Kick-off: hotel delivery robot

Hotels want snacks, parcels and amenities taken from the lobby to the guest floors at night without a porter. We will build a self-driving delivery robot with two separately locked bays. It rides the lifts by itself and hands goods over at the room door. Plan for 1,500 robots a year.

**Size.** At most 480 mm wide, 550 mm long, 1,100 mm high and 60 kg. It must turn on the spot within a 650 mm circle, because it shares lifts with guests.

**Goods.** 10 kg in each bay. One bay takes a box 280 x 280 mm and 250 mm high, the other one 280 x 280 mm and 210 mm high. A leaking drink must not reach the electrics.

**Handing over.** Nothing may move outside the robot's own outline when a bay opens. Opening takes 5 s at most, and no moving edge may press on a hand with more than 50 N. Shut bays stay locked without power.

**Driving.** 1 m/s on the level, 1:12 ramps with both bays full, and lift sills with a 35 mm gap and a 10 mm step.

**Guests.** People lean on it: 300 N down on the top, and 100 N against a closed door.

**Energy.** 8 hours of work between charges, and full again within 4 hours at our existing wall dock. The dock gives 29.4 V and 10 A. Its contacts meet two pads, 30 x 12 mm, on the centre line of one end, 127 mm (plus) and 100 mm above the floor. Staff must be able to change the battery with the robot standing on its wheels.

**Safety.** A red emergency stop in a 22.3 mm panel hole to IEC 60947-5-1, with a category 1 stop to IEC 60204-1.

Processes and suppliers are open.

---

### What ramps, lifts and guests ask for

The mass budget is 48 kg. Adding up the pieces gives about 53 kg, still to be weighed, so I calculate with 53 kg, or 73 kg with both bays full. A 1:12 ramp then pulls back with 73 x 9.81 x 0.083 = 59 N. Starting at 0.8 m/s² adds 58 N. The 300 N on the top needs a straight path down to the wheels.

### Turning inside a lift

Two driven wheels on the middle axis turn the robot about its own centre. Its corners reach √(126² + 165²) + 80 = 288 mm from there, a circle of about 575 mm. With the driven wheels 165 mm toward one end, the far corners would sweep about 866 mm, which the brief rules out.

Four swivel casters carry the body. If the driven wheels were rigid too, a 10 mm step under the leading casters would lift them nearly 6 mm off the floor, and the robot would stop. So each wheel rides on a 6061 carrier that slides ±15 mm on two hardened 12 mm rods, in ball bushings. Two springs of 1.3 N/mm press it down with 87 N together. With 41 N of its own weight, each tyre bears 128 N, and 89 N at full droop.

Each wheel needs (59 + 58) / 2 x 0.0825 = 4.8 Nm to start up the ramp. A bought 6.5-inch hub motor gives 5 Nm rated and 12 Nm peak, with a 6 Nm spring-applied brake. Holding on the ramp takes 2.4 Nm. Starting there needs a friction of 117 / 256 = 0.46, and braking downhill at 1.2 m/s² needs (88 + 59) / 256 = 0.57, which dry floors should give.

### Doors that stay inside the outline

A hinged leaf as wide as the 384 mm lower door would swing that far into the corridor, and a drawer also comes out. Sliding doors stay inside, but two in one plane cannot pass each other. The lower door therefore lies 14 mm further in. The upper door slides down 288 mm in front of it, and the lower one slides up 246 mm behind the upper.

This has two prices. Only one bay can be open at a time. The upper door also stops 2 mm above the sill, so 280 mm of that bay's 315 mm is clear.

### Lifting a wide door without cocking it

Driving one side only would twist the door with 54 N x 0.177 m = 9.6 Nm. Instead, a cross shaft turns a 22-tooth steel pinion on each side, against an acetal rack. Each side runs on a size 12 ball rail with two blocks 110 mm apart. The screws' 0.2 mm of play then tilts the rack by about 2 mrad. Over one block's 20 mm hole pitch it would be several times that, and the mesh would close up.

A worm gearmotor at 60 rpm moves a door at 100 mm/s. Current limits set the force: (0.77 − 0.1) A x 81 N/A = 54 N lifts the 20 N upper door. Going down, 17 N of drive and 20 N of weight make 37 N at the edge. The lower door presses with 35 N up and 37 N down. A clutch slips at 1.3 Nm / 16.5 mm = 79 N. Going down, drive and weight can thus strike with 79 + 20 = 99 N, and the door's own momentum comes on top.

An 8 mm square bolt, thrown by its own spring, stands across the end of one rack with 7.5 mm of overlap. The door first runs onto its stop to free the bolt, and a solenoid then draws it.

### One path from the cap to the casters

Ribs under the cap stand on the roof. From there the load goes through the side plates, cabinet floor, posts and deck to two bent parts that hold the casters. A welded tube frame could carry this, but it would need machining afterwards for the door rails. In laser-cut sheet most holes come with the blank, and those for rail pins, motor pilots and shaft bushes are reamed in a jig.

The bottom plate and the two caster parts are 3 mm S235, and the floor, shelf and side plates 2 mm DC01. Deck, roof and back plate are 5052.

### What 1,500 a year pays for

The visible shells, doors and liners have curved walls with ribs or bosses, and are needed in quantity, so they are injection moulded in ABS with 3 mm walls. Sheet parts are laser cut and mostly bent. Where those of 2 and 3 mm need a thread, they take clinch nuts, since the sheet holds too little. Posts are turned, wheel carriers milled, and axle clamps sawn from bar. Rails, casters, motors, battery, computers and sensors are bought.

### Spilled drinks

The lower bay drains off the ends of a low lip into a gutter in the sill. Two hoses take that down past the boards. The upper bay has a 34 mm fence, level with its open door, which holds about 3 litres to be wiped out.

### Dock, pack and stop

29.4 V means seven lithium cells in series. Eight hours at an estimated 60 W take 480 Wh, 79 % of the 25.2 V, 24 Ah pack. The charging pads stay dead until the power board sees the dock.

The stop button first has the drives brake. About a second later two relays in series cut wheel and door power, and the brakes shut.

With a flat pack the brakes could not be released, and pushing the robot would take 2 x 6 / 0.0825 = 145 N, which could tip it. At 10 % charge the power board must therefore brake the robot to a stand, as the stop button does, and only then switch off all but the brake release; the model's notes lack this so far. The 60 Wh left can feed the brakes' 20 W for 3 hours.

The cable trunk rises behind the bays through grommets in floor and roof. No cable moves with the doors. Each wheel's lead slides in a wide grommet. The rear shell's leads end in one keyed plug.

### Building it and getting back in

The chassis is built upward from the bottom plate, and the deck presses the wheel springs down as it goes on. Then come floor, side plates with rails and motors, shelf, back plate and roof, cap, liners, doors and skins. Wheels slide in from the sides and the battery from the lidar end. The base shells close the robot with four screws.

For a new battery, staff take out those four screws, the rear shell and a hatch with two screws. The robot stays on its wheels.

### Check against the brief

None of the changes asked for below is in the model that follows yet; all of them hold up its release.

**Met by size or calculation**
- Size is 430 x 493 x 997 mm of the 480 x 550 x 1,100 mm allowed, and the turning circle 575 of 650 mm.
- Mass is about 53 kg as an estimate: inside the 60 kg, but 5 kg over the budget.
- Both boxes fit: the clear openings are 320 x 280 mm for 280 x 250 mm and 320 x 235 mm for 280 x 210 mm, and the bays are 318 mm deep.
- The doors stay inside the outline. The longer stroke takes 258 / 100 + 30 / 25 = 3.8 s of the 5 s, with the last 30 mm at quarter speed. The current limits hold an edge's steady press to 37 N, below 50 N.
- The bolts hold without power.
- Speed is 12.2 rad/s x 0.0825 m = 1.0 m/s. A steady climb takes 2.4 Nm of the 5 Nm rated; a start, with 4.8 Nm and the casters' drag, may draw briefly on the 12 Nm peak.
- The pads fit the dock with 30 x 12 mm at 127 and 100 mm, the stop button's hole is 22.3 mm, and the battery changes with the robot standing.

**To be tested**
- Finding its way and riding lifts, 10 kg in each bay, grip on the ramp, the lift sill, spills, and the category 1 stop.
- The 10 mm step from a stand: two casters under half of the 460 N that a full robot puts on all four need 0.75 x 230 = 173 N, a friction of 0.67. That takes a run-up, whose speed has to be worked out, or larger casters.
- 8 hours of work: 480 Wh of the 544 Wh above the 10 % cut-off. While driving, the brakes' 20 W and the electronics' 31 W leave 9 W of the 60 W for motors and the rest, so the average has to be measured. A pack aged below 480 / 544 = 88 % falls short; it must be larger, or be replaced by then.
- Charging: 24 Ah / (10 − 2.4) A = 3.2 h, before the current tapers off.
- The strength of the cap under 300 N and of the doors under 100 N.

**Missed**
- 50 N at a door's edge, in the first blow: before the current limit acts, the edge can strike with 99 N and more. The moving edges need soft strips, as thick as a test of that blow asks; they use some of the boxes' headroom.
- 100 N against a closed door of an empty robot, wherever the push is above 430 mm. The springs take load off the casters. An empty robot resists tipping toward the lidar end with 520 N x 0.153 m − 256 N x 0.143 m = 43 Nm. A push on the upper door at 760 mm therefore starts to lean it at about 57 N. With both bays full it holds about 80 Nm, which is 105 N at that height but only 84 N at the door's top edge. Fixed feet beyond the lidar end's casters must catch it; their reach and clearance have to be worked out for 100 N at the top edge, and may cost length.

**Weak spots**
- Payload adds no grip to the tyres, so a wet ramp may defeat them. Lest a full robot slide back, the tyres need a tread that stops and holds it in a wet test; harder springs would make it lean sooner.
- There is no bumper, and the doors have no light barrier. Braking from 1 m/s at 1.2 m/s² takes 1² / (2 x 1.2) = 0.42 m, so the computer must slow the robot to 0.3 m/s once it finds anyone within 1 m; from there it stops in 0.3² / (2 x 1.2) = 0.04 m. For those it finds too late, a soft contact strip round the base must trigger the stop. The strip adds width and length, must still let the pads reach the dock, and its blow has to be tested.
- Changing the screen means taking off shells, rear panel, skins and drive guards.

design.py (build123d, millimetres) builds the pieces and their assembly, and ends with product, the parts list, where each made piece names the folder of its shop programs. Part 1 of 4:

FILE: design.py
"""Two-bay hotel delivery robot with sash doors. The doors face -y; the lidar end, +y, leads when it drives."""

import math
from functools import cache

from build123d import *


# ---------------------------------------------------------------- outside
HEIGHT, HALF_W, HALF_L, CORNER = 1000, 206, 245, 80
CORNER_X, CORNER_Y = HALF_W - CORNER, HALF_L - CORNER
WALL, RIB, DRAFT = 3, 1.8, 1

SKIRT_Z, BAND_Z, BULGE, SEAM_Y = 24, 268, 214, 10
BOW_DRAFT, BAND_X, SLOT_DRAFT = 0.8, 207.5, 0.6
SHOULDER_Z, SHOULDER_FOOT = 240, (9, 212)
GROOVE_Z, GROOVE_END, GROOVE_DEPTH = (220, 242), -120, 18
SLOT_Z, SLOT_END, SLOT_APEX, SLOT_BEVEL = (193, 225), 50, (36, 172), 4
LAMP_Z, LAMP_TIP_X, LAMP_END_Y, LAMP_SLANT, LENS_T = (159, 173), 80, 181, 12, 2
STOP_Z, STOP_DISH, STOP_DEPTH, STOP_HOLE = 152, (55, 42), 14, 22.3  # hole to IEC 60947-5-1
SHIELD_X, SHIELD_Z, SHIELD_RISE = 77, (80, 150, 208), 1.3
SONAR_D, SONAR_HOLE, SONAR_PITCH, SONAR_CORNER = 12, 12.3, 28, 17
GRILLE_Y, GRILLE_Z, GRILLE_PITCH, GRILLE_D = -138, 98, 6, 2.5
PORT_X, PORT_Y, PORT_Z, PORT = 205.5, 90, 239, (38, 14)
BUTTON_X, BUTTON_Z, BUTTON_HOLE = 29, 165, 16.2
CONTACT, CONTACT_R, CONTACT_ZS, CONTACT_SUNK = (30, 12, 10), 4, (127, 100), 9
CONTACT_SCREW_X, CONTACT_THREAD, CONTACT_HOLE, SLEEVE, LUG_T = 10.5, 6.5, 7.5, (6, 3.2, 4), 0.8
SEAM_ZS, SEAM_SCREW_Y, NOTCH_X, NOTCH_Y, NOTCH = (52, 201), 18, 150, 155, 7
ARCH_X, ARCH_H, ARCH_R = (166, 196), 15, 6
SEAM_SCREW, SEAM_SEAT_X = (11, 7, 3.2), BULGE - 0.3  # head, shoulder and its length
TONGUE, LAP_X, FORK_X, FORK = (18, 1.4, 16), BULGE - 1.55, 46, (18, 2.8, 16)

SILL_Z, SKIN_Z = 278, (269, 934)
UPPER_DOOR_Z, LOWER_DOOR_Z, DOOR_STEP = 568, (279, 585), 14
DOOR_EDGE_Y, DOOR_GAP, DOOR_SLOT_Z, RETURN = -CORNER_Y - 0.5, 2, 325, 4
FIELD_X, FIELD_Z, FIELD_DEPTH, FIELD_BEVEL, FIELD_CORNER = 122, (278, 929), 7, 14, 22
RIM_Z, BROW_Z, BROW_Y, CAP_Z = 935, 954, (-219, -194), 978
CROWN_Z, HUMP_X, FLANK, CAP_ROUND = 997, 132, (14, 44), 2.5
SCREEN_Y, SCREEN_WINDOW, SCREEN_CORNER, GLASS_Z = -39, (228, 140), 2, 989.5
GASKET_T, GASKET_SQUEEZE, GASKET_LAND = 2, 0.55, (0.5, 4)
COLLAR_Z = GLASS_Z + GASKET_T - GASKET_SQUEEZE
EYE_Y, EYE_D, EYE_BEVEL = -204, 17, 0.8
MIC_Y, MIC_RING, MIC_DISH, MIC_Z, MIC_H = 98, 36, 52, 981, 7
DEPTH_EYES_X, DEPTH_EYES_Z, DEPTH_EYE_D = (-28, 0, 28), 942, 10
DEPTH_TILT, DEPTH_CAMERA, BARREL, DEPTH_HOLES = 40, (84, 16, 22), (5, 10), 60  # it sees the floor from 0.4 m ahead
PROP_XS, PROP_YS, PROP_L = (27, 75), (-163, 171), 56

# ---------------------------------------------------------------- chassis
PLATE_T, SHEET_T, CARRIER_T, CARRIER_BEND = 3, 2, 2, 1.5
BOTTOM_Z, DECK_Z, CASTER_H, POST_L, POST_D = 27, 175, 116, 86, 14
BOTTOM_TOP, BRIDGE_TOP, DECK_TOP = BOTTOM_Z + PLATE_T, CASTER_H + PLATE_T, DECK_Z + PLATE_T
SHORT_POST_L, LONG_POST_L, FLOOR_Z = DECK_Z - BRIDGE_TOP, DECK_Z - BOTTOM_TOP, DECK_TOP + POST_L
FLOOR_TOP = FLOOR_Z + SHEET_T
BOTTOM_X, NOSE_X, DECK_L, DECK_LOBE, TYRE_WINDOW = 135, 82, 444, 124, 76
TRACK, TYRE_D, TYRE_W, AXLE_D, AXLE_FLAT = 320, 165, 44, 16, 7
AXLE_Z, WHEEL_X = TYRE_D / 2, TRACK / 2
# The body stands on four rigid casters. Each drive wheel slides on two rods, under two preloaded springs of 1.3 N/mm: its tyre bears 128 N, and 89 N still at full droop.
ROD_X, ROD_Y, ROD_D, DROOP, BUMP = 116, 44, 12, 15, 15
BUSHING, BUSHING_FLANGE, BUSHING_HOLES, BUSHING_SINK = (21, 30), (42, 27, 6), 32, (8, 4.4)  # LMH12UU
SPRING_WIRE, SPRING_D, SPRING_COILS, SPRING_FREE = 1.6, 17, 14, 85
SPRING_SEAT, DROOP_STOP, BUFFER = (24, 13, 2.5), (24, 13, 4), (25, 45)
BLOCK_W, BLOCK_L, AXLE_SLOT = 30, 130, 16.1
BLOCK_Z = (BOTTOM_TOP + DROOP_STOP[2] + DROOP + BUSHING_FLANGE[2], DECK_Z - BUFFER[1] - BUMP)
SPRING_Z = BLOCK_Z[1] + BUSHING_FLANGE[2] + SPRING_SEAT[2]
CLAMP, CLAMP_SCREW_Y, CLAMP_NOTCH, NOTCH_ROOF = (BLOCK_W, 44, 10), 15, 46, AXLE_Z - AXLE_FLAT + 0.5
BLOCK_TAPS = {4: (3.3, 8, 11), 6: (5, 12, 16)}  # core, thread and hole
HOOP_T, HOOP_X, HOOP_Y, HOOP_SCREW_XS, HOOP_TAB = 4, (108, 185), (78, 91), (116, 165), 24  # the wheel guard: where its arms and its outer bar begin, and the arms' edges
BAR_THREAD, BAR_HOLE, BAR_CHAMFER, LEAD_IN = 16, 20, 0.6, 0.5
CASTER_D, CASTER_TRAIL, CASTER_HOLES, CASTER_WELL = 100, 22, (54, 44), 73
CASTER_PLATE = (CASTER_HOLES[0] + 14, CASTER_HOLES[1] + 14)
BULKHEAD_Y, BULKHEAD_X, BULKHEAD_FOOT_Y, HUB_LEAD = -57, (50, 97), -44, (66, 75)
WING_X, WING_Y = (88, 168), (-100, -221)
BRIDGE_Y, BRIDGE_X, BRIDGE_WEB_X, BRIDGE_FOOT_X, BRIDGE_FOOT_Y, BRIDGE_STEP_Z = (84, 208), 166, (46, 134), (46, 104), 72, 42
FOOT_X, POST_YS = 154, (-145, -58, 65)
CASTER_POSTS, END_POST = ((102, -205), (FOOT_X, -115), (78, 190), (FOOT_X, 115)), (57, 213)
BATTERY, BATTERY_PLAY, CAGE_Y, CAGE_FOOT_X = (88, 252, 82), 1, (-35, 55), 59
INLET, INLET_Z, INLET_SHOULDER, INLET_HOLES = (40, 14, 10), 90, 6, 54
BATTERY_Y = BULKHEAD_Y + INLET_SHOULDER
HATCH_SCREW, HATCH_TONGUE = (38, 129), (29, 14)
PAD, PAD_R, PAD_T, PAD_Z = (70, 30), 5, 10, 52
OUTLET, OUTLET_Y, OUTLET_HOLES = (36, 24, 18), 178, 46
DRIVER_Y, DRIVER_HOLES = -158, (132, 56)
COMPUTER_Y, COMPUTER_HOLES = 5, (138, 50)
LIDAR_Y, LIDAR, LIDAR_HOLES = 203, (62, 56, 44), (22, (-20, 3))
SEAM_TAB_X, SMALL_SWITCH, SWITCH_HOLE = SEAM_SEAT_X - SEAM_SCREW[2], (70, 231), 12.2
SPEAKER, SPEAKER_AT, SPEAKER_HOLES = (40, 12), (190, -132, 104), (28, 29)
POWER_BOARD, POWER_BOARD_Y, DOOR_BOARD, DOOR_BOARD_Z = (236, 110), -161, (110, 80), 670
BOARD_T, BOARD_INSET, STANDOFF_L = 1.6, 5, 10
LAMP_BOARD, LAMP_BOARD_AT, LAMP_HOLES = (76, 32), (128, 227, 160), (40, -11)
TRUNK_Y, GROMMET_HOLE, DECK_WAYS = 180, 38, ((-48, -85), (48, -85), (0, 100))
POWER_PLUGS = {"sonar": (-100, -47), "lamp 1": (-86, -47), "battery": (-62, -45), "drives": (62, -45), "stop": (76, -47), "lamp 2": (86, -47), "charge": (-108, -17),
               "gauge": (-66, 47), "bus": (-50, 47), "doors": (-32, 47), "head": (-14, 47), "radio": (14, 47), "computer": (32, 47), "shell": (90, 47), "brakes": (108, 22), "release": (108, 8)}
DOOR_PLUGS = {"supply": (8, -33), "bus": (26, -33), "lower": (47, 0), "upper": (-24, -33), "end 1": (-47, -19), "end 2": (-47, 7), "end 3": (-47, -6), "end 4": (-47, 20),
              "lower lock": (-22, 34), "upper lock": (-34, 34)}
LAMP_PLUG = (0, -10)

# ---------------------------------------------------------------- cabinet and door drives
SIDE_X, SIDE_Y, ROOF_Z, BACK_Y, SHELF_TOP = 166, (-167, 152), 953, 128, 614
SIDE_FACE, ROOF_TOP = SIDE_X + SHEET_T, ROOF_Z + PLATE_T
FLOOR_INSET, ROOF_INSET, TAB_W, SIDE_TABS_Y, REAR_TAB_X = 13, 12.8, 30, (-140, -60, 100), 75
FOOT_YS, ROOF_YS, SHELF_TABS_Y, BACK_TABS_Z = (5, 125), (-150, -20, 105), (-98, 95), (330, 640, 900)
BAY_W, BAY_DEPTH, BAY_CORNER, MOUTH_Y, BAY_SCREW_X = 320, 318, 20, -205, 120
LIP_H, LIP_T, LIP_Y, LIP_L = 8, 2, (-14, 16), 276
BAYS = {"lower": (282, 235 + LIP_H), "upper": (630, 315)}  # floor and height
FASCIA_Z, BAY_PAD, BAY_PAD_Y = 570, (20, 16), -40
FENCE_H, FENCE_LAP, FENCE_L = 34, 20, 330  # its top is level with the open upper door's
GUTTER_INSET, GUTTER_Y, SILL_BACK_Y, DRAIN_AT = 18, -196, -180, (152, -205)
SPIGOT, HOSE, HOSE_CLIP, HOSE_HOLE, ACCESS_HOLE = (14, 10, 18), (18, 14, 155), (19.6, 18, 8), 20, 10
DOOR_RIBS = {"lower": (DOOR_STEP, 5, (288, 377, 466, 555)), "upper": (0, 6, (600, 708, 816, 924))}  # the door's inset, the ribs' depth and their heights
LINING_T, LINING_LAP, LINING_R = 1, 4, 3
RAMP_ANGLE, RAMP_EDGE, RAMP_RIBS, RAMP_PITCH = 18, 1, 18, 14
# The centres stand 0.3 further apart than the pitch lines ask, for the play of pins, pilots and jig holes: the meshes need no setting.
MODULE, TEETH, RACK_TEETH, BACKLASH, MESH_OPEN = 1.5, 22, 66, 0.2, 0.3
PITCH, PITCH_R = math.pi * MODULE, MODULE * TEETH / 2
RACK, RACK_BACK, RACK_HOLES, RACK_HOLE_Y = (8, 14, RACK_TEETH * PITCH), 16, (-130, 0, 130), 5
PINION_X, PINION_W, HUB_D, HUB_L, BORE, SHAFT_D, SHAFT_FLAT, FLAT_L = 172, 10, 18, 9, 8, 7.96, 3, {-1: 14, 1: 70}
SHAFT_L = 2 * (PINION_X + PINION_W + HUB_L)
RAIL_L, RAIL_HOLES, SLIDER, SLIDER_HOLES = 450, (-212.5, -87.5, 87.5, 212.5), (13, 27, 45.4), 20  # MGN12H
RAIL_W, RAIL_PIN, RAIL_PIN_Z, SLIDER_THREAD, DOOR_STOP, JIG_HOLE = 12, (3, 6), 112.5, 3.5, 8, 3.2
RAIL_PIN_HOLE = 2.98  # reamed H7: a press fit for an ISO 2338 m6 pin
SLIDER_FACE = SIDE_FACE + SLIDER[0]
MOTOR_W, MOTOR_HOLES, MOTOR_PILOT, CLUTCH_NUT, SHAFT_BUSH_D, BESIDE_RAIL = 34, ((-10, 30), 14), 18, (20, 10), 9.6, 11
RAIL_Y = {"lower": -150, "upper": -63}
SLIDER_PITCH = 110  # two blocks on each rail keep the carrier and its rack parallel to it
SLIDER_Z = {"lower": 430, "upper": 705}  # midway between the blocks of a shut door
TRAVEL = {"lower": 246, "upper": -288}  # the upper door stops 2 above the sill, with 280 of its bay's 315 clear
SHAFT_Z = {"lower": 549, "upper": 588}
MOTOR_SIDE = -1  # the locks are on the other
NEWTONS_AN_AMP, IDLE_AMPS, DOOR_AMPS = 81, 0.1, {"lower": (0.72, 0.37), "upper": (0.77, 0.31)}  # the limits for lifting and for lowering
DOOR_BOSS = {"lower": (174.5, -190, (305, 430, 555)), "upper": (190, -198, (600, 740, 875))}
REACH_X, REACH_Z, UPRIGHT_Y, JOGGLE_Y, CARRIER_END = 194, (617, 687), -168, -83, 18
JAMB_X, JAMB_Z = SLIDER_FACE - 2, (282, 930)
GUARD_X, GUARD_Y, GUARD_ZS, GUARD_L = 188, (DOOR_EDGE_Y + DOOR_GAP, -88), (282, 606), 323
GUARD_SCREW_Y, GUARD_HOLES = -100, ((20, 303), (109, 303))  # above the foot of the lower and of the upper guard
HOOK_Y = RAIL_Y["lower"]  # the heads of the blocks' screws pass on both sides of a hook
HOOK_ZS, HOOK_PITCH, HOOK, HOOK_PLAY = (315, 715), 6, (2.8, 12, 8), 0.2  # its finger's thickness, its neck and its lap
DOORS = tuple(RAIL_Y)
SLIDER_ZS = {d: (z - SLIDER_PITCH / 2, z + SLIDER_PITCH / 2) for d, z in SLIDER_Z.items()}
RAIL_Z = {d: SLIDER_Z[d] + TRAVEL[d] / 2 for d in DOORS}
RACK_Y = {d: RAIL_Y[d] + RACK_BACK for d in DOORS}
RACK_Z = {"lower": SHAFT_Z["lower"] - 25.5 * PITCH, "upper": SHAFT_Z["upper"] + 30.5 * PITCH}
SHAFT_Y = {d: RACK_Y[d] + RACK[1] - MODULE + PITCH_R + MESH_OPEN for d in DOORS}
# A shut door's bolt stands across the end of its rack.
LOCK, LOCK_HOLES, LOCK_THREAD, BOLT, BOLT_STROKE, BOLT_GAP, BOLT_WINDOW, BOLT_ACCESS = (26, 55), 19, 8, 8, 10, 1, 8.8, 5
PLUNGER = (14, 15, 15)  # its diameter and length, and how deep it lies in the case
LOCK_AT = {d: (SIDE_X, RACK_Y[d] + RACK_HOLE_Y, RACK_Z[d] + math.copysign((RACK[2] + BOLT) / 2 + BOLT_GAP, TRAVEL[d])) for d in DOORS}
# The end sensors see the lower and upper edge of a carrier's leg, 3 before the door meets its stop.
LEG_EDGES = {"lower": (DOOR_BOSS["lower"][2][0], DOOR_BOSS["lower"][2][2] + CARRIER_END), "upper": (RACK_Z["upper"] + RACK_HOLES[0] - 9, DOOR_BOSS["upper"][2][2] + CARRIER_END)}
SENSOR, SENSOR_EAR, SENSOR_HOLES, SENSOR_EARLY = (30.5, 18, 10), 6, (16, 12), 3
SENSOR_TAIL = SENSOR[0] - SENSOR[1] / 2
SKIN_LUG_X, SKIN_LUG_Y, SKIN_LUG_ZS, SKIN_LUG_T, SKIN_PROP = 186, SIDE_Y[1] + 2 * SHEET_T, (465, 780), 2.2, (40, 560)
TAB_SCREW_Z, TUCK = 255, 12
RADIO_Z, RADIO_HOLES = 860, 104

CLEAR = {2.9: 3.4, 3: 3.4, 3.5: 4.1, 4: 4.5, 5: 5.5, 6: 6.6}
PILOT = {2.9: 2.3, 3.5: 2.8}
BUTTON_HEAD = {3: (5.7, 1.65, 2), 4: (7.6, 2.2, 2.5), 5: (9.5, 2.75, 3), 6: (10.5, 3.3, 4)}  # ISO 7380
CLINCH = {3: (6.3, 1.5, 4.2), 4: (7.9, 2, 5.4), 5: (8.7, 2, 6.4)}  # body, height, hole
CAPTIVE_WASHER = {3: (6.2, 0.8)}
PAN_HEAD = {2.9: (5.5, 2.4), 3.5: (6.6, 2.9)}

SIDES, HANDS = (-1, 1), {-1: "left", 1: "right"}
UP, DOWN, FRONT, REAR = (0, 0, 1), (0, 0, -1), (0, -1, 0), (0, 1, 0)
ON, UNDER = (Align.CENTER, Align.CENTER, Align.MIN), (Align.CENTER, Align.CENTER, Align.MAX)


def tan(degrees):
    return math.tan(math.radians(degrees))


def seat(x, y, z, out):
    """Where a screw's head bears; out is the way that the head faces."""
    return Location(Plane((x, y, z), z_dir=out))


def across(side):
    return (side, 0, 0)


def facing(end):
    """Turns what is drawn at the lidar end, or on the +x side, round to the other."""
    return Rot(0, 0, 0 if end > 0 else 180)


def on_side(seats, side):
    return [s for s in seats if s.position.X * side > 0]


def at_end(seats, end):
    return [s for s in seats if s.position.Y * end > 0]


def behind(seats, grip):
    """Where the nuts of these screws sit, on the far side of what they clamp."""
    return [s * Pos(0, 0, -grip) * Rot(180, 0, 0) for s in seats]


def board_holes(size):
    """One in each corner, and two more in the middle of a long board."""
    return [(sx * (size[0] / 2 - BOARD_INSET), sy * (size[1] / 2 - BOARD_INSET)) for sx in ((-1, 0, 1) if size[0] > 200 else SIDES) for sy in SIDES]


def stroke_ends(door):
    """The heights that the outer ends of a door's blocks reach, each with the way that it comes."""
    low, high = sorted((SLIDER_Z[door], SLIDER_Z[door] + TRAVEL[door]))
    reach = (SLIDER_PITCH + SLIDER[2]) / 2
    return (low - reach, -1), (high + reach, 1)


# ---------------------------------------------------------------- where things sit
CASTERS = [(sx * CORNER_X, sy * CORNER_Y) for sy in SIDES for sx in SIDES]
SHORT_POSTS = [(sx * x, y) for x, y in CASTER_POSTS for sx in SIDES]
LONG_POSTS = [(sx * END_POST[0], sy * END_POST[1]) for sy in SIDES for sx in SIDES]
DECK_POSTS = [(sx * FOOT_X, y) for y in POST_YS for sx in SIDES]
RODS = [(sx * ROD_X, sy * ROD_Y) for sx in SIDES for sy in SIDES]
BUSHINGS = [Location(Plane((x, y, z), x_dir=REAR, z_dir=out)) for x, y in RODS for z, out in zip(BLOCK_Z, (DOWN, UP))]
BUFFERS = [(sx * ROD_X, 0) for sx in SIDES]
DRAINS = [(sx * DRAIN_AT[0], DRAIN_AT[1]) for sx in SIDES]
RELEASE_AT = seat(SMALL_SWITCH[0], -SMALL_SWITCH[1], BOTTOM_Z, DOWN)
CLIFF_SENSORS = [seat(sx * SMALL_SWITCH[0], SMALL_SWITCH[1], BOTTOM_Z, DOWN) for sx in SIDES]
DEPTH_CAMERA_AT = Pos(0, HALF_L - WALL / 2, DEPTH_EYES_Z - 1) * Rot(-90 - DEPTH_TILT, 0, 0)
TERMINALS = [Location(Plane((0, HALF_L - CONTACT_SUNK, z), x_dir=(1, 0, 0), z_dir=FRONT)) for z in CONTACT_ZS]
POWER_BOARD_AT = Pos(0, POWER_BOARD_Y, DECK_Z + STANDOFF_L)
DOOR_BOARD_AT = Location(Plane((0, BACK_Y + STANDOFF_L, DOOR_BOARD_Z), x_dir=(-1, 0, 0), z_dir=REAR))
LAMP_BOARDS_AT = [Location(Plane((sx * LAMP_BOARD_AT[0], end * (LAMP_BOARD_AT[1] - BOARD_T), LAMP_BOARD_AT[2]), x_dir=(-end, 0, 0), z_dir=(0, end, 0))) for end in SIDES for sx in SIDES]
SONARS = [Location(Plane((x, end * HALF_L, z), x_dir=(1, 0, 0), z_dir=(0, end, 0))) for x, end, z in ((0, -1, 197), (-15, 1, 168), (0, 1, 248))]
CORNER_SONARS = [Pos(sx * CORNER_X, CORNER_Y, 248) * Rot(0, 0, -sx * SONAR_CORNER) * Location(Plane((0, CORNER - 1.5, 0), x_dir=(1, 0, 0), z_dir=REAR)) for sx in SIDES]
BAY_PADS = [(sx * 100, BAY_PAD_Y, z) for z in (FLOOR_TOP, SHELF_TOP) for sx in SIDES]
DOOR_STOPS = [seat(s * SIDE_FACE, RAIL_Y[d] - BESIDE_RAIL, z + way * DOOR_STOP / 2, across(s)) for s in SIDES for d in DOORS for z, way in stroke_ends(d)]
END_SENSORS = [Location(Plane((SIDE_FACE, RAIL_Y[d], edge + reach - way * SENSOR_EARLY), x_dir=(0, 0, way), z_dir=across(1)))
               for d in DOORS for edge, reach, way in zip(LEG_EDGES[d], sorted((0, TRAVEL[d])), SIDES)]
RAIL_PINS = [seat(s * (SIDE_FACE + 2.5), RAIL_Y[d] - (RAIL_W + RAIL_PIN[0]) / 2, RAIL_Z[d] + k * RAIL_PIN_Z, across(s)) for s in SIDES for d in DOORS for k in SIDES]
SHAFT_BUSHES = [seat(-MOTOR_SIDE * SIDE_FACE, SHAFT_Y[d], SHAFT_Z[d], across(-MOTOR_SIDE)) for d in DOORS]
GUARD_STANDOFFS = [seat(sx * SIDE_FACE, GUARD_SCREW_Y, foot + z, across(sx)) for sx in SIDES for foot, zs in zip(GUARD_ZS, GUARD_HOLES) for z in zs]
GROMMETS = {"Deck-1": [seat(x, y, DECK_TOP, UP) for x, y in DECK_WAYS], "Roof-1": [seat(0, TRUNK_Y, ROOF_TOP, UP)],
            "Bulkhead-1": [seat(sx * HUB_LEAD[0], BULKHEAD_Y, HUB_LEAD[1], REAR) for sx in SIDES]}
FLOOR_GROMMET = seat(0, TRUNK_Y, FLOOR_TOP, UP)

BULKHEAD_SCREWS = [seat(sx * x, BULKHEAD_FOOT_Y, BOTTOM_TOP + PLATE_T, UP) for sx in SIDES for x in (59, 88)]
ROD_SCREWS = [seat(x, y, BOTTOM_Z, DOWN) for x, y in RODS]
BUSHING_SCREWS = [s * Pos(k * BUSHING_HOLES / 2, 0, BUSHING_FLANGE[2] - BUSHING_SINK[1]) for s in BUSHINGS for k in SIDES]
CLAMP_SCREWS = [seat(sx * ROD_X, k * CLAMP_SCREW_Y, AXLE_Z - AXLE_FLAT - CLAMP[2], DOWN) for sx in SIDES for k in SIDES]
HOOP_SCREWS = [seat(sx * x, sy * sum(HOOP_Y) / 2, BOTTOM_Z, DOWN) for sx in SIDES for sy in SIDES for x in HOOP_SCREW_XS]
BRIDGE_SCREWS = [seat(sx * x, BRIDGE_FOOT_Y, BOTTOM_TOP + PLATE_T, UP) for sx in SIDES for x in (56, 92)]
CASTER_SCREWS = [seat(x + sx * CASTER_HOLES[0] / 2, y + sy * CASTER_HOLES[1] / 2, CASTER_H - 3, DOWN) for x, y in CASTERS for sx in SIDES for sy in SIDES]
SHORT_POST_SCREWS = [seat(x, y, CASTER_H, DOWN) for x, y in SHORT_POSTS]
LONG_POST_SCREWS = [seat(x, y, BOTTOM_Z, DOWN) for x, y in LONG_POSTS]
CAGE_SCREWS = [seat(sx * CAGE_FOOT_X, y, BOTTOM_TOP + SHEET_T, UP) for sx in SIDES for y in (CAGE_Y[0] + 15, CAGE_Y[1] - 15)]
HATCH_SCREWS = [seat(sx * HATCH_SCREW[0], BRIDGE_Y[1] + SHEET_T, HATCH_SCREW[1], REAR) for sx in SIDES]
INLET_SCREWS = [seat(sx * INLET_HOLES / 2, BULKHEAD_Y + 2, INLET_Z, REAR) for sx in SIDES]
OUTLET_SCREWS = [seat(sx * OUTLET_HOLES / 2, OUTLET_Y, BRIDGE_TOP + 3, UP) for sx in SIDES]
DRIVER_SCREWS = [seat(sx * DRIVER_HOLES[1] / 2, DRIVER_Y + sy * DRIVER_HOLES[0] / 2, BOTTOM_TOP + 3, UP) for sx in SIDES for sy in SIDES]
BUFFER_SCREWS = [seat(x, y, DECK_TOP, UP) for x, y in BUFFERS]
DECK_SCREWS = [seat(x, y, DECK_TOP, UP) for x, y in SHORT_POSTS + LONG_POSTS + RODS]
HIGH_POST_SCREWS = [seat(x, y, DECK_Z, DOWN) for x, y in DECK_POSTS]
COMPUTER_SCREWS = [seat(sx * COMPUTER_HOLES[0] / 2, COMPUTER_Y + sy * COMPUTER_HOLES[1] / 2, DECK_TOP + 3, UP) for sx in SIDES for sy in SIDES]
LIDAR_SCREWS = [seat(sx * LIDAR_HOLES[0], LIDAR_Y + y, DECK_Z, DOWN) for sx in SIDES for y in LIDAR_HOLES[1]]
SPEAKER_SCREWS = [seat(sx * (SPEAKER_AT[0] + 2), SPEAKER_AT[1] + sy * SPEAKER_HOLES[0] / 2, SPEAKER_AT[2] + SPEAKER_HOLES[1], across(sx)) for sx in SIDES for sy in SIDES]
POWER_BOARD_SCREWS = [POWER_BOARD_AT * Pos(x, y, BOARD_T) for x, y in board_holes(POWER_BOARD)]
DOOR_BOARD_SCREWS = [DOOR_BOARD_AT * Pos(x, y, BOARD_T) for x, y in board_holes(DOOR_BOARD)]
STANDOFFS = {sheet: [s * Pos(0, 0, -BOARD_T - STANDOFF_L) for s in seats] for sheet, seats in (("Deck-1", POWER_BOARD_SCREWS), ("Back plate-1", DOOR_BOARD_SCREWS))}
SEAM_SCREWS = [seat(sx * SEAM_SEAT_X, SEAM_SCREW_Y, z, across(sx)) for z in SEAM_ZS for sx in SIDES]
LAMP_SCREWS = [at * Pos(sx * LAMP_HOLES[0] / 2, LAMP_HOLES[1]) * Rot(180, 0, 0) for at in LAMP_BOARDS_AT for sx in SIDES]
CONTACT_SCREWS = [seat(sx * CONTACT_SCREW_X, HALF_L - CONTACT_SUNK - WALL, z, FRONT) for z in CONTACT_ZS for sx in SIDES]
TERMINAL_SCREWS = [s * Pos(0, 0, SLEEVE[2] + LUG_T) for s in TERMINALS]

FLOOR_SCREWS = [seat(x, y, FLOOR_TOP + SHEET_T, UP) for x, y in DECK_POSTS]
SILL_SCREWS = [seat(sx * x, SILL_BACK_Y - 6, FLOOR_Z, DOWN) for x in (55, 150) for sx in SIDES]
# With the lower liner and these plugs out, a driver reaches the computer's and the power board's inner screws.
FLOOR_PLUGS = [seat(s.position.X, s.position.Y, FLOOR_TOP, UP) for s in COMPUTER_SCREWS + POWER_BOARD_SCREWS if s.position.Y > POWER_BOARD_Y]
FOOT_SCREWS = [seat(sx * FOOT_X, y, FLOOR_TOP + SHEET_T, UP) for sx in SIDES for y in FOOT_YS]
ROOF_SCREWS = [seat(sx * FOOT_X, y, ROOF_TOP, UP) for sx in SIDES for y in ROOF_YS]
RIDGE_SCREWS = [seat(sx * 50, BACK_Y + 14, ROOF_TOP, UP) for sx in SIDES]
SHELF_SCREWS = [seat(sx * SIDE_FACE, y, SHELF_TOP - 14, across(sx)) for sx in SIDES for y in SHELF_TABS_Y]
BACK_SCREWS = [seat(sx * SIDE_FACE, BACK_Y - 13, z, across(sx)) for sx in SIDES for z in BACK_TABS_Z]
RAIL_SCREWS = [seat(sx * (SIDE_FACE + 3.5), RAIL_Y[d], RAIL_Z[d] + z, across(sx)) for sx in SIDES for d in DOORS for z in RAIL_HOLES]
MOTOR_SCREWS = [seat(MOTOR_SIDE * SIDE_FACE, SHAFT_Y[d] + y, SHAFT_Z[d] + k * MOTOR_HOLES[1], across(MOTOR_SIDE)) for d in DOORS for y in MOTOR_HOLES[0] for k in SIDES]
COLLAR_SCREWS = [seat(MOTOR_SIDE * (SIDE_X - MOTOR_W - CLUTCH_NUT[1] / 2), SHAFT_Y[d], SHAFT_Z[d] + SHAFT_FLAT + 4, UP) for d in DOORS]
PINION_SCREWS = [seat(sx * (PINION_X + PINION_W + HUB_L / 2), SHAFT_Y[d], SHAFT_Z[d] + SHAFT_FLAT + 6, UP) for d in DOORS for sx in SIDES]
LOCK_SCREWS = [seat(SIDE_FACE, y, z + k * LOCK_HOLES / 2, across(1)) for _, y, z in LOCK_AT.values() for k in SIDES]
SENSOR_SCREWS = [s * Pos(SENSOR_HOLES[0], k * SENSOR_HOLES[1] / 2, SENSOR_EAR) for s in END_SENSORS for k in SIDES]
STOP_SCREWS = [s * Pos(0, 0, DOOR_STOP) for s in DOOR_STOPS]
GUARD_SCREWS = [s * Pos(0, 0, GUARD_X + SHEET_T - SIDE_FACE) for s in GUARD_STANDOFFS]
SLIDER_SCREWS = {d: [seat(sx * (SLIDER_FACE + CARRIER_T), RAIL_Y[d] + j * SLIDER_HOLES / 2, z + k * SLIDER_HOLES / 2, across(sx)) for sx in SIDES for z in SLIDER_ZS[d] for j in SIDES for k in SIDES] for d in DOORS}
RACK_SCREWS = {d: [seat(sx * (SLIDER_FACE + CARRIER_T), RACK_Y[d] + RACK_HOLE_Y, RACK_Z[d] + z, across(sx)) for sx in SIDES for z in RACK_HOLES] for d in DOORS}
DOOR_SCREWS = {d: [seat(sx * x, y + CARRIER_T, z, REAR) for sx in SIDES for z in zs] for d, (x, y, zs) in DOOR_BOSS.items()}
FASCIA_SCREWS = {d: [seat(sx * BAY_SCREW_X, MOUTH_Y, FASCIA_Z + way * 14, FRONT) for sx in SIDES] for d, way in zip(DOORS, SIDES)}
LINER_SCREWS = {d: [seat(sx * BAY_SCREW_X, BACK_Y + SHEET_T, z + h / 2, REAR) for sx in SIDES] for d, (z, h) in BAYS.items()}
RADIO_SCREWS = [seat(sx * RADIO_HOLES / 2, BACK_Y + SHEET_T + 2, RADIO_Z, REAR) for sx in SIDES]
CAP_SCREWS = [seat(sx * x, y, ROOF_Z, DOWN) for x, y in ((184, -135), (184, 50), (165, 190)) for sx in SIDES]
SCREEN_SCREWS = [seat(sx * 126, SCREEN_Y + sy * 55, GLASS_Z - 10, DOWN) for sx in SIDES for sy in SIDES]
EYE_SCREWS = [seat(sx * 15, EYE_Y, 969, DOWN) for sx in SIDES]
MIC_SCREWS = [seat(sx * 18, MIC_Y, MIC_Z, DOWN) for sx in SIDES]
DEPTH_SCREWS = [DEPTH_CAMERA_AT * seat(sx * DEPTH_HOLES / 2, 0, -BARREL[1] - DEPTH_CAMERA[2] - PLATE_T, DOWN) for sx in SIDES]
SKIN_SCREWS = [seat(sx * SKIN_LUG_X, SKIN_LUG_Y + SKIN_LUG_T, z, REAR) for sx in SIDES for z in SKIN_LUG_ZS]
SIDE_TAB_SCREWS = [seat(sx * (HALF_W - 2 * WALL), y, TAB_SCREW_Z, across(sx)) for sx in SIDES for y in SIDE_TABS_Y]
REAR_TAB_SCREWS = [seat(sx * REAR_TAB_X, HALF_L - 2 * WALL, TAB_SCREW_Z, REAR) for sx in SIDES]

# No thread is cut in thin sheet: each sheet's clinch nuts, by their size.
SIDE_NUTS = {3: behind(RAIL_SCREWS, 3.5 + SHEET_T) + behind(DOOR_STOPS, SHEET_T) + behind(SENSOR_SCREWS, SENSOR_EAR + SHEET_T),
             4: behind(ROOF_SCREWS, PLATE_T + SHEET_T) + behind(GUARD_STANDOFFS, SHEET_T) + behind(SKIN_SCREWS, SKIN_LUG_T + SHEET_T)}
NUTS = {
    "Bottom plate-1": {4: behind(DRIVER_SCREWS, 3 + PLATE_T), 5: behind(BULKHEAD_SCREWS + BRIDGE_SCREWS, 2 * PLATE_T) + behind(CAGE_SCREWS, SHEET_T + PLATE_T)},
    "Bulkhead-1": {3: behind(INLET_SCREWS, 2 + PLATE_T), 5: behind(at_end(CASTER_SCREWS, -1), 3 + PLATE_T)},
    "Caster bridge-1": {3: behind(OUTLET_SCREWS, 3 + PLATE_T), 4: behind(HATCH_SCREWS, SHEET_T + PLATE_T), 5: behind(at_end(CASTER_SCREWS, 1), 3 + PLATE_T)},
    "Deck-1": {3: behind(SPEAKER_SCREWS, 2 + PLATE_T), 4: behind(COMPUTER_SCREWS, 3 + PLATE_T) + behind(SEAM_SCREWS[2:], SEAM_SCREW[2] + PLATE_T)},
    "Floor-1": {4: behind(FOOT_SCREWS, 2 * SHEET_T) + behind(SIDE_TAB_SCREWS + REAR_TAB_SCREWS, WALL + SHEET_T)},
    **{f"Side plate {hand}-1": {d: on_side(seats, side) for d, seats in SIDE_NUTS.items()} for side, hand in HANDS.items()},
    "Shelf-1": {4: behind(SHELF_SCREWS, 2 * SHEET_T) + behind(FASCIA_SCREWS["lower"] + FASCIA_SCREWS["upper"], WALL + SHEET_T)},
    "Back plate-1": {4: behind(BACK_SCREWS, 2 * SHEET_T) + behind(RADIO_SCREWS, 2 + SHEET_T) + behind(RIDGE_SCREWS, PLATE_T + SHEET_T)},
}


# ---------------------------------------------------------------- features that many pieces share
def box(xs, ys, zs):
    """A block between two values of each coordinate."""
    return Solid.make_box(*(abs(b - a) for a, b in (xs, ys, zs)), Plane((min(xs), min(ys), min(zs))))


def prism(plane, points, depth):
    """A polygon on a plane, drawn out by half the depth each way."""
    outline = Face(Wire.make_polygon([plane.from_local_coords((u, v, -depth / 2)) for u, v in points]))
    return Solid.extrude(outline, plane.z_dir * depth)


def pins(seats, d, depth, start=0):
    return [s * Solid.make_cylinder(d / 2, depth, Plane((0, 0, -start), z_dir=DOWN)) for s in seats]


def drill(seats, d, depth=12, start=0):
    """Holes in the piece being built, along each screw from start under its head."""
    add(pins(seats, d, depth, start), mode=Mode.SUBTRACT)


def tap(seats, d, core, thread, depth):
    """Blind threads, each with the rest of its core hole and the drill's point."""
    drill(seats, d, thread)
    drill(seats, core, depth)
    add([s * Solid.make_cone(core / 2, 0, core / 2 * tan(31), Plane((0, 0, -depth), z_dir=DOWN)) for s in seats], mode=Mode.SUBTRACT)


def nut_holes(sheet):
    for d, seats in NUTS[sheet].items():
        drill(seats, CLINCH[d][2], PLATE_T)


def bosses(seats, d, start, within, length=45):
    """Drafted screw bosses from start under each head up to the wall."""
    cones = [s * Solid.make_cone(d / 2, d / 2 + length * tan(0.7), length, Plane((0, 0, -start), z_dir=DOWN)) for s in seats]
    return [cone & within for cone in cones]


def fin(plane, length, thick, height, draft=0.7):
    """A drafted rib that stands on the plane and runs along its x."""
    return plane.location * Solid.extrude_taper(Face.make_rect(length, thick), (0, 0, height), draft)


def plan(inset):
    """The robot's outline from above, taken in by inset."""
    with BuildSketch() as outline:
        RectangleRounded(2 * (HALF_W - inset), 2 * (HALF_L - inset), CORNER - inset)
    return outline.sketch


@cache
def column(inset, z0=0, z1=HEIGHT):
    with BuildPart() as body:
        extrude(Pos(0, 0, z0) * plan(inset), amount=z1 - z0)
    return body.part


def fold(plane, path, t, width, radius=None):
    """Adds bent sheet to the piece being built; path is its middle line on the plane, with sharp corners."""
    radius, points = radius or t, [Vector(p) for p in path]
    ways = [(b - a).normalized() for a, b in zip(points, points[1:])]
    normals = [Vector(-w.Y, w.X) * t / 2 for w in ways]
    mitres = [normals[0], *((a + b) / (1 + a.normalized().dot(b.normalized())) for a, b in zip(normals, normals[1:])), normals[-1]]
    left, right = [p + m for p, m in zip(points, mitres)], [p - m for p, m in zip(points, mitres)]
    with BuildSketch() as section:
        Polygon(*right, *left[::-1], align=None)
        for k in range(1, len(points) - 1):
            inner, outer = (left[k], right[k]) if ways[k - 1].cross(ways[k]).Z > 0 else (right[k], left[k])
            fillet(section.vertices().sort_by_distance(inner)[0], radius)
            fillet(section.vertices().sort_by_distance(outer)[0], radius + t)
    extrude(plane * section.sketch, amount=width / 2, both=True)


def at_x(x):
    return Plane.YZ.offset(x)


def at_y(y):
    return Plane.XZ.offset(-y)


def at_z(z):
    return Plane.XY.offset(z)


def handed(shape, side):
    """A piece drawn for the +x side, or its mirror image."""
    with BuildPart() as piece:
        add(shape if side > 0 else shape.mirror(Plane.YZ))
    return piece.part


# ---------------------------------------------------------------- base shells
def bowed(end, inset):
    """Half of the base from above: its sides swell from the corners to the seam, and run 5 past it."""
    corner, peak = Vector(CORNER_X, end * CORNER_Y), Vector(BULGE, SEAM_Y)
    normal, chord = Vector(1, 0).rotate(Axis.Z, end * BOW_DRAFT), peak - corner
    radius = (chord.length**2 - CORNER**2) / (2 * (chord.dot(normal) - CORNER))
    centre = peak - normal * radius
    blend = corner + (corner - centre).normalized() * (CORNER - inset)
    last = centre + normal.rotate(Axis.Z, -end * math.degrees(5 / radius)) * (radius - inset)
    start = (CORNER_X, end * (HALF_L - inset))
    with BuildSketch() as half:
        with BuildLine():
            Line((0, start[1]), start)
            TangentArc(start, blend, tangent=(1, 0))
            ThreePointArc(blend, centre + normal * (radius - inset), last)
            Polyline(last, (0, last.Y), (0, start[1]))
        make_face()
        mirror(about=Plane.YZ)
    return half.sketch


def shoulder(end, inset):
    """What is taken off the +x side above the swelling, which leaves the flat band."""
    x, (out, foot) = BAND_X - inset + 20 * tan(SLOT_DRAFT), SHOULDER_FOOT
    with BuildSketch(at_y(SEAM_Y - end * 20)) as profile:
        with BuildLine():
            TangentArc((x, SHOULDER_Z), (x + out, foot), tangent=(0, -1))
            Polyline((x + out, foot), (x + 30, foot), (x + 30, 400), (x, 400), (x, SHOULDER_Z))
        make_face()
    return Solid.extrude(profile.sketch.face(), Vector(-tan(SLOT_DRAFT), end, 0) * 280)


def recess(end, grow):
    """The groove at the door end or the lidar slot, with its walls moved out by grow."""
    (low, high), root = (SLOT_Z, SLOT_END) if end > 0 else (GROOVE_Z, GROOVE_END)
    mouth = end * (HALF_L + 10)
    lean = abs(mouth - root) * tan(SLOT_DRAFT) / 2
    low, high, root = low - grow, high + grow, root - end * grow
    wedge = prism(Plane.YZ, [(root, low + lean), (mouth, low - lean), (mouth, high + lean), (root, high - lean)], 500)
    if end < 0:
        return wedge - Solid.extrude(bowed(end, GROOVE_DEPTH + grow).face(), (0, 0, 300))
    x, y = SLOT_APEX[0] - grow / 3, SLOT_APEX[1] - grow
    return wedge - prism(Plane.XY, [(-BULGE - 10, 0), (BULGE + 10, 0), (BULGE + 10, root - 13), (x, y), (-x, y), (-BULGE - 10, root - 13)], 600)


def lip_bevel(end, inset):
    """What is taken off the lower lip of the groove or the slot."""
    (low, _), root = (SLOT_Z, SLOT_END) if end > 0 else (GROOVE_Z, GROOVE_END)
    top = low + 2 - inset * tan(22.5)
    with BuildPart() as lip:
        extrude(bowed(end, inset - 1), amount=top, dir=UP)
        chamfer(lip.faces().sort_by(Axis.Z)[-1].edges(), SLOT_BEVEL + 3)
    return box((-250, 250), (root - end * inset, end * 300), (top - 10, top)) - lip.part


@cache
def base_body(end, inset, z0=0, z1=BAND_Z + 60):
    """The solid that one base shell encloses."""
    with BuildPart() as body:
        extrude(Pos(0, 0, z0) * bowed(end, inset), amount=z1 - z0, dir=UP)
        cut = shoulder(end, inset)
        add([cut, cut.mirror(Plane.YZ)], mode=Mode.SUBTRACT)
        add(recess(end, inset), mode=Mode.SUBTRACT)
        add(lip_bevel(end, inset), mode=Mode.SUBTRACT)
        if end < 0:
            mouth, floor = (d / 2 + inset for d in STOP_DISH)
            slope = (mouth - floor) / STOP_DEPTH
            add(Solid.make_cone(mouth + slope, floor - slope * inset, STOP_DEPTH + inset + 1, Plane((0, -HALF_L - 1, STOP_Z), z_dir=REAR)), mode=Mode.SUBTRACT)
        else:
            for z in CONTACT_ZS:
                with BuildSketch(Plane((0, HALF_L - CONTACT_SUNK - inset, z), x_dir=(1, 0, 0), z_dir=REAR)):
                    RectangleRounded(CONTACT[0] + 0.4 + 2 * inset, CONTACT[1] + 0.4 + 2 * inset, CONTACT_R + 0.2 + inset)
                extrude(amount=CONTACT_SUNK + inset + 1, taper=-DRAFT, mode=Mode.SUBTRACT)
    return body.part


def lamp_zone(margin):
    """The outline of the lamp at the +x, +y corner, taken in by margin."""
    low, high, tip, tail = LAMP_Z[0] + margin, LAMP_Z[1] - margin, LAMP_TIP_X + 2 * margin, LAMP_END_Y + 2 * margin
    from_end = prism(Plane.XZ, [(tip, low), (250, low), (250, high), (tip + LAMP_SLANT, high)], 600)
    return from_end & prism(Plane.YZ, [(tail + LAMP_SLANT, low - 1), (260, low - 1), (260, high + 1), (tail, high + 1)], 600)


def grille(side):
    """The speaker's holes: a centre and three rings."""
    spots = [Vector(ring * GRILLE_PITCH, 0).rotate(Axis.Z, 60 * k / max(ring, 1)) for ring in range(4) for k in range(max(6 * ring, 1))]
    return pins([seat(side * 230, GRILLE_Y + p.X, GRILLE_Z + p.Y, across(side)) for p in spots], GRILLE_D, 35)

def side_openings(end, side):
    """What a base shell has across its side wall."""
    screws = on_side(SEAM_SCREWS, side)
    seam_holes = pins(screws, SEAM_SCREW[1] + 0.3, 25, -20)
    if end < 0:
        return grille(side) + seam_holes
    openings = [*seam_holes, *pins(screws, SEAM_SCREW[0] + 0.6, 20, -20), box((side * 195, side * 230), (NOTCH_Y - NOTCH / 2, NOTCH_Y + NOTCH / 2), (SKIRT_Z - 1, SKIRT_Z + NOTCH))]
    if side < 0:
        with BuildPart() as port:
            for more, depth in ((0.4, 230 - PORT_X), (-3.8, 35)):
                with BuildSketch(at_x(-230)), Locations((PORT_Y, PORT_Z)):
                    SlotOverall(PORT[0] + more, PORT[1] + more)
                extrude(amount=depth)
        openings.append(port.part)
    return openings


def sonar_holes(pairs):
    return [s * Pos(k * SONAR_PITCH / 2, 0, 3) for s in pairs for k in SIDES]


def lidar_way():
    """The notch in the slot's floor and back wall that the lidar stands in."""
    x, inner, outer, high = LIDAR[0] / 2 + 0.6, SLOT_APEX[1] - 10, LIDAR_Y + LIDAR[1] / 2 + 1, LIDAR[2] + 1
    wide = x + (outer - inner) * tan(SLOT_DRAFT)
    return prism(at_z(DECK_TOP + high / 2), [(-wide, inner), (wide, inner), (x, outer), (-x, outer)], high)


@cache
def shell_moulding(end):
    """A base shell as its two mould halves form it."""
    seam = SEAM_Y + end * 0.2
    with BuildPart() as shell:
        add(base_body(end, 0, SKIRT_Z, BAND_Z))
        add(base_body(end, WALL), mode=Mode.SUBTRACT)
        add(box((-250, 250), (seam, end * 300), (0, 300)), mode=Mode.INTERSECT)
        # lamp rebates, their windows and the lamp boards' bosses
        rebate = lamp_zone(0) - column(LENS_T)
        window = box((LAMP_TIP_X + 18, 192), (LAMP_END_Y + 8, 260), (LAMP_Z[0] + 3, LAMP_Z[1] - 3))
        add([facing(end) * s for cut in (rebate, window) for s in (cut, cut.mirror(Plane.YZ))], mode=Mode.SUBTRACT)
        screws = at_end(LAMP_SCREWS, end)
        add(bosses(screws, 6, BOARD_T, column(WALL / 2)))
        drill(screws, PILOT[2.9], 12, BOARD_T)
        # forks over the edge of the bottom plate
        for z in (BOTTOM_Z - FORK[1] / 2 - 0.1, BOTTOM_TOP + FORK[1] / 2):
            add([fin(Plane((s * FORK_X, end * (HALF_L - 1), z), x_dir=(1, 0, 0), z_dir=(0, -end, 0)), *FORK) for s in SIDES])
        # at each seam screw a tongue of the front shell laps under the rear shell's wall, and the screw's shoulder passes through both
        for s in SEAM_SCREWS:
            side, z = math.copysign(1, s.position.X), s.position.Z
            width, thick, length = TONGUE
            if end < 0:
                add(fin(Plane((side * (BULGE - WALL + thick / 2), seam - 0.1, z), x_dir=UP, z_dir=REAR), width, thick, length, 0.5))
            else:
                add(fin(Plane((side * (LAP_X - WALL), seam, z), x_dir=UP, z_dir=REAR), width + 1, 2 * WALL, length + 1, 0.5), mode=Mode.SUBTRACT)
        if end < 0:
            tip, waist, top = SHIELD_Z
            with BuildSketch(at_y(-HALF_L + 1)) as shield:
                with BuildLine():
                    Polyline((-SHIELD_X, waist), (-SHIELD_X, top), (SHIELD_X, top), (SHIELD_X, waist))
                    ThreePointArc((SHIELD_X, waist), (0, tip), (-SHIELD_X, waist))
                make_face()
                with Locations((0, STOP_Z)):
                    Circle(STOP_DISH[0] / 2 + 1, mode=Mode.SUBTRACT)
            rising = prism(Plane.YZ, [(-HALF_L + 0.1, top), (-HALF_L - SHIELD_RISE, tip - 1), (-HALF_L + 1, tip - 1), (-HALF_L + 1, top)], 200)
            add(extrude(shield.sketch, amount=5, mode=Mode.PRIVATE) & rising)
            drill([seat(0, -HALF_L, STOP_Z, FRONT)], STOP_HOLE, 30)
            # the skirt has a low arch at its +x corner only
            with BuildSketch(Plane((sum(ARCH_X) / 2, -HALF_L, SKIRT_Z), x_dir=(1, 0, 0), z_dir=REAR)) as arch:
                RectangleRounded(ARCH_X[1] - ARCH_X[0], 2 * ARCH_H, ARCH_R)
            extrude(arch.sketch, amount=CORNER, taper=DRAFT, mode=Mode.SUBTRACT)
        else:
            add(lidar_way(), mode=Mode.SUBTRACT)
            drill([seat(BUTTON_X, HALF_L + 1, BUTTON_Z, REAR)], BUTTON_HOLE, 6)
            drill(CONTACT_SCREWS, CLEAR[3], WALL + 1)
            drill(TERMINALS, SLEEVE[0] + 1, WALL + 2, -WALL - 1)
            add([box((s * NOTCH_X - NOTCH / 2, s * NOTCH_X + NOTCH / 2), (220, 250), (0, SKIRT_Z + NOTCH)) for s in SIDES], mode=Mode.SUBTRACT)
        drill(sonar_holes(at_end(SONARS, end)), SONAR_HOLE, 8)
    return shell.part


def make_front_shell():
    with BuildPart() as shell:
        add(shell_moulding(-1))
        add(side_openings(-1, -1) + side_openings(-1, 1), mode=Mode.SUBTRACT)
    return shell.part


def make_rear_shell():
    with BuildPart() as shell:
        add(shell_moulding(1))
        add(side_openings(1, -1) + side_openings(1, 1), mode=Mode.SUBTRACT)
        drill(sonar_holes(CORNER_SONARS), SONAR_HOLE, 10)
    return shell.part


def make_lens(side):
    with BuildPart() as lens:
        add(column(-0.1))
        add(column(LENS_T - 0.1), mode=Mode.SUBTRACT)
        add(lamp_zone(0.2), mode=Mode.INTERSECT)
    return handed(lens.part, side)


# ---------------------------------------------------------------- cap
def crown(y):
    """The height of the hump's ridge."""
    return CROWN_Z - (CROWN_Z - CAP_Z - 0.5) * abs(y / (HALF_L + 2)) ** 2.5


@cache
def cap_body(inset, top=None):
    """The solid under the cap: a drafted rim, flat shoulders, and the arched hump with hollow flanks."""
    drop, sections = inset if top is None else top, []
    for k in range(-4, 5):
        y = (HALF_L + 2) * k / 4
        ridge, flat = crown(y) - drop, CAP_Z - drop
        width = FLANK[0] + (FLANK[1] - FLANK[0]) * (1 - (k / 4) ** 2)
        flank = [(HUMP_X, ridge), (HUMP_X + 0.15 * width, ridge), (HUMP_X + 0.4 * width, flat), (HUMP_X + width, flat)]
        with BuildLine(at_y(y)) as section:
            Line((-HUMP_X, ridge), (HUMP_X, ridge))
            Bezier(*flank)
            Polyline(flank[-1], (220, flat), (220, 880), (-220, 880), (-220, flat), (-flank[-1][0], flat))
            Bezier(*((-x, z) for x, z in flank[::-1]))
        sections.append(section.wire())
    with BuildPart() as body:
        extrude(Pos(0, 0, RIM_Z - 40) * plan(inset - 40 * tan(DRAFT)), amount=120, taper=DRAFT)
        add(Solid.make_loft(sections), mode=Mode.INTERSECT)
        if not inset:
            rim = [e for f in body.faces() if abs(f.normal_at().Z) < 0.1 for e in f.edges() if e.center().Z > CAP_Z - 1]
            fillet(rim, CAP_ROUND)
    return body.part


def under_rim(drop):
    """All that lies under the cap's rim, which steps up over the door."""
    return prism(Plane.YZ, [(-320, 0), (-320, BROW_Z - drop), (BROW_Y[0] - drop / 3, BROW_Z - drop), (BROW_Y[1] - drop / 3, RIM_Z - drop), (320, RIM_Z - drop), (320, 0)], 640)


def screen_window():
    with BuildPart() as window:
        with BuildSketch(at_z(COLLAR_Z - 1)), Locations((0, SCREEN_Y)):
            RectangleRounded(*SCREEN_WINDOW, SCREEN_CORNER)
        extrude(amount=15, taper=-5)
    return window.part


def gasket_edge(grow):
    with BuildSketch() as edge:
        RectangleRounded(SCREEN_WINDOW[0] + 2 * grow, SCREEN_WINDOW[1] + 2 * grow, SCREEN_CORNER + grow)
    return edge.sketch


def make_screen_gasket():
    with BuildPart() as gasket:
        extrude(gasket_edge(GASKET_LAND[1]) - gasket_edge(GASKET_LAND[0]), amount=GASKET_T)
    return gasket.part


def depth_eyes():
    return pins([seat(x, HALF_L + 20, DEPTH_EYES_Z, REAR) for x in DEPTH_EYES_X], DEPTH_EYE_D, 25)


@cache
def cap_moulding():
    inside = cap_body(WALL / 2)
    with BuildPart() as cap:
        add(cap_body(0))
        add(cap_body(WALL), mode=Mode.SUBTRACT)
        add(under_rim(0), mode=Mode.SUBTRACT)
        # the screen's gasket bears on a collar round the window
        with BuildSketch(at_z(COLLAR_Z)) as collar, Locations((0, SCREEN_Y)):
            add(gasket_edge(GASKET_LAND[1]))
        add(extrude(collar.sketch, amount=15, taper=-3, mode=Mode.PRIVATE) & inside)
        add(screen_window(), mode=Mode.SUBTRACT)
        # microphone dish, its six holes with a sound tube down to each capsule, and the camera's window
        add(pins([seat(0, MIC_Y, HEIGHT + 5, UP)], 2 * MIC_DISH, 25)[0] - cap_body(0, 0.6), mode=Mode.SUBTRACT)
        capsules = [Pos(0, MIC_Y, MIC_Z + MIC_H) * Rot(0, 0, 60 * k) * seat(0, MIC_RING, 0, DOWN) for k in range(6)]
        add(bosses(capsules, 5, 0, inside))
        drill(capsules, 2)
        drill([seat(0, EYE_Y, HEIGHT, UP)], EYE_D, 25)
        mouth = Plane((0, EYE_Y, crown(EYE_Y)), z_dir=(0, crown(EYE_Y) - crown(EYE_Y + 1), 1)).offset(-EYE_BEVEL - 1)
        add(Solid.make_cone(EYE_D / 2 - 1, EYE_D / 2 + 3, 4, mouth), mode=Mode.SUBTRACT)
        # before and behind the screen, ribs stand on the roof and carry whoever leans on the cap
        for y in PROP_YS:
            for s in SIDES:
                ribs = [(s * x, REAR, PROP_L) for x in PROP_XS] + [(s * sum(PROP_XS) / 2, across(1), PROP_XS[1] - PROP_XS[0])]
                add([fin(Plane((x, y, CROWN_Z), x_dir=way, z_dir=DOWN), length, RIB + 0.1, CROWN_Z - ROOF_TOP, 0.5) & inside for x, way, length in ribs])
        # bosses
        for screws, d, under in ((CAP_SCREWS, 3.5, PLATE_T), (SCREEN_SCREWS, 2.9, 1), (EYE_SCREWS, 2.9, BOARD_T), (MIC_SCREWS, 2.9, BOARD_T)):
            add(bosses(screws, 2 * d + 0.4, under, inside))
            for s in screws:
                x, y, z = s.position
                drill([s], PILOT[d], (crown(y) if abs(x) < HUMP_X else CAP_Z) - WALL - z - under, under)
    return cap.part


def make_top_cap():
    with BuildPart() as cap:
        add(cap_moulding())
        add(depth_eyes(), mode=Mode.SUBTRACT)
    return cap.part


# ---------------------------------------------------------------- doors, skins and sill
def wrap(end, body, z0, z1, rib_zs, rib_room):
    """A panel that wraps both corners of one end, with level ribs inside it; body gives its outside, taken in by a depth."""
    with BuildPart() as panel:
        add(body(0) & box((-250, 250), (-end * DOOR_EDGE_Y, end * 300), (z0, z1)))
        add(body(WALL), mode=Mode.SUBTRACT)
        ring = body(WALL / 2) & rib_room
        for z in rib_zs:
            add(fin(Plane((0, end * HALF_L, z), x_dir=(1, 0, 0), z_dir=(0, -end, 0)), 350, RIB + 0.3, 34, 0.5) & ring)
    return panel.part


def lining_y(door):
    """The plane of a door's ribs, which its lining lies on."""
    inset, depth, _ = DOOR_RIBS[door]
    return inset + WALL + depth - HALF_L


def door_panel(door, z0, z1):
    inset, _, zs = DOOR_RIBS[door]
    return wrap(-1, lambda depth: column(inset + depth), z0, z1, zs, box((-250, 250), (-300, lining_y(door)), (0, HEIGHT)))


def lining_size(door):
    """From where the ribs run out into one corner to the other, and over the outer ribs."""
    inset, depth, zs = DOOR_RIBS[door]
    radius = CORNER - inset - WALL
    return 2 * math.floor(CORNER_X + math.sqrt(radius**2 - (radius - depth) ** 2)), zs[-1] - zs[0] + 2 * LINING_LAP


def make_lining(door):
    """Covers the ribs, so that goods which lean on a moving door find no edge"""
    with BuildPart() as lining:
        with BuildSketch():
            RectangleRounded(*lining_size(door), LINING_R)
        extrude(amount=LINING_T)
    return lining.part


def door_bosses(door):
    """Adds the bosses that the carriers are screwed to, each tied to the wall by a web."""
    inset = DOOR_RIBS[door][0]
    screws, inside = DOOR_SCREWS[door], column(inset + WALL / 2)
    add(bosses(screws, 6, CARRIER_T, inside))
    for s in screws:
        x, y, z = s.position
        outward = math.copysign(10, x)
        add(prism(at_x(x + outward), [(y - 3, z - 0.8), (y - 40, z - 1.3), (y - 40, z + 1.3), (y - 3, z + 0.8)], 19) & inside)
        wall_y = CORNER_Y + math.sqrt((CORNER - inset - WALL) ** 2 - (abs(x) + 0.6 - CORNER_X) ** 2)
        drill([s], PILOT[2.9], wall_y + y)


def make_upper_door():
    with BuildPart() as door:
        add(door_panel("upper", UPPER_DOOR_Z, BROW_Z))
        add(under_rim(1.5), mode=Mode.INTERSECT)
        door_bosses("upper")
    return door.part


def make_lower_door():
    top, foot = LOWER_DOOR_Z[1], DOOR_RIBS["lower"][2][-1] + LINING_LAP + 0.5
    edge, lining, rise = DOOR_STEP + RAMP_EDGE - HALF_L, lining_y("lower") + LINING_T, WALL / tan(RAMP_ANGLE)
    with BuildPart() as door:
        add(door_panel("lower", *LOWER_DOOR_Z))
        # the top edge is bevelled inside, and ribs carry the bevel on to the lining: it eases back what leans out of the upper bay
        extrude(Pos(0, 0, top - rise) * plan(DOOR_STEP + RAMP_EDGE + WALL), amount=rise + 1, taper=-RAMP_ANGLE, mode=Mode.SUBTRACT)
        ramp = prism(Plane.YZ, [(edge, top), (lining, top - (lining - edge) / tan(RAMP_ANGLE)), (lining, foot), (edge, foot - 0.2)], 2 * HALF_W)
        add([fin(Plane((at.position.X, edge, foot), x_dir=UP, z_dir=REAR), 2 * (top - foot), RIB, 10) & ramp for at in GridLocations(RAMP_PITCH, 0, RAMP_RIBS, 1)])
        door_bosses("lower")
    return door.part


def skin_tabs(face):
    """Sections of the two tabs of a skin whose outside lies at face: one tucks under the cap, one is screwed behind the band."""
    (low, high), inner = SKIN_Z, face - WALL
    tuck, screwed = inner - 0.3, face - 2 * WALL
    top = [(inner + 1, high), (tuck, high), (tuck, high + TUCK), (tuck - WALL, high + TUCK), (tuck - WALL, high - WALL + 0.2), (inner + 1, high - WALL)]
    foot = [(inner + 1, low), (inner + 1, low + WALL), (screwed - WALL, low + WALL - 0.2), (screwed - WALL, TAB_SCREW_Z - 7), (screwed, TAB_SCREW_Z - 7), (screwed, low)]
    return top, foot


@cache
def rear_body(inset):
    """The solid under the rear panel, whose middle is a sunk field with a bevelled border."""
    low, high = FIELD_Z
    with BuildPart() as body:
        add(column(inset))
        with BuildSketch(Plane((0, HALF_L - FIELD_DEPTH - inset, (low + high) / 2), x_dir=(1, 0, 0), z_dir=REAR)):
            RectangleRounded(2 * (FIELD_X - FIELD_BEVEL), high - low - 2 * FIELD_BEVEL, FIELD_CORNER - FIELD_BEVEL)
        extrude(amount=FIELD_DEPTH + 1, taper=-math.degrees(math.atan(FIELD_BEVEL / FIELD_DEPTH)), mode=Mode.SUBTRACT)
    return body.part
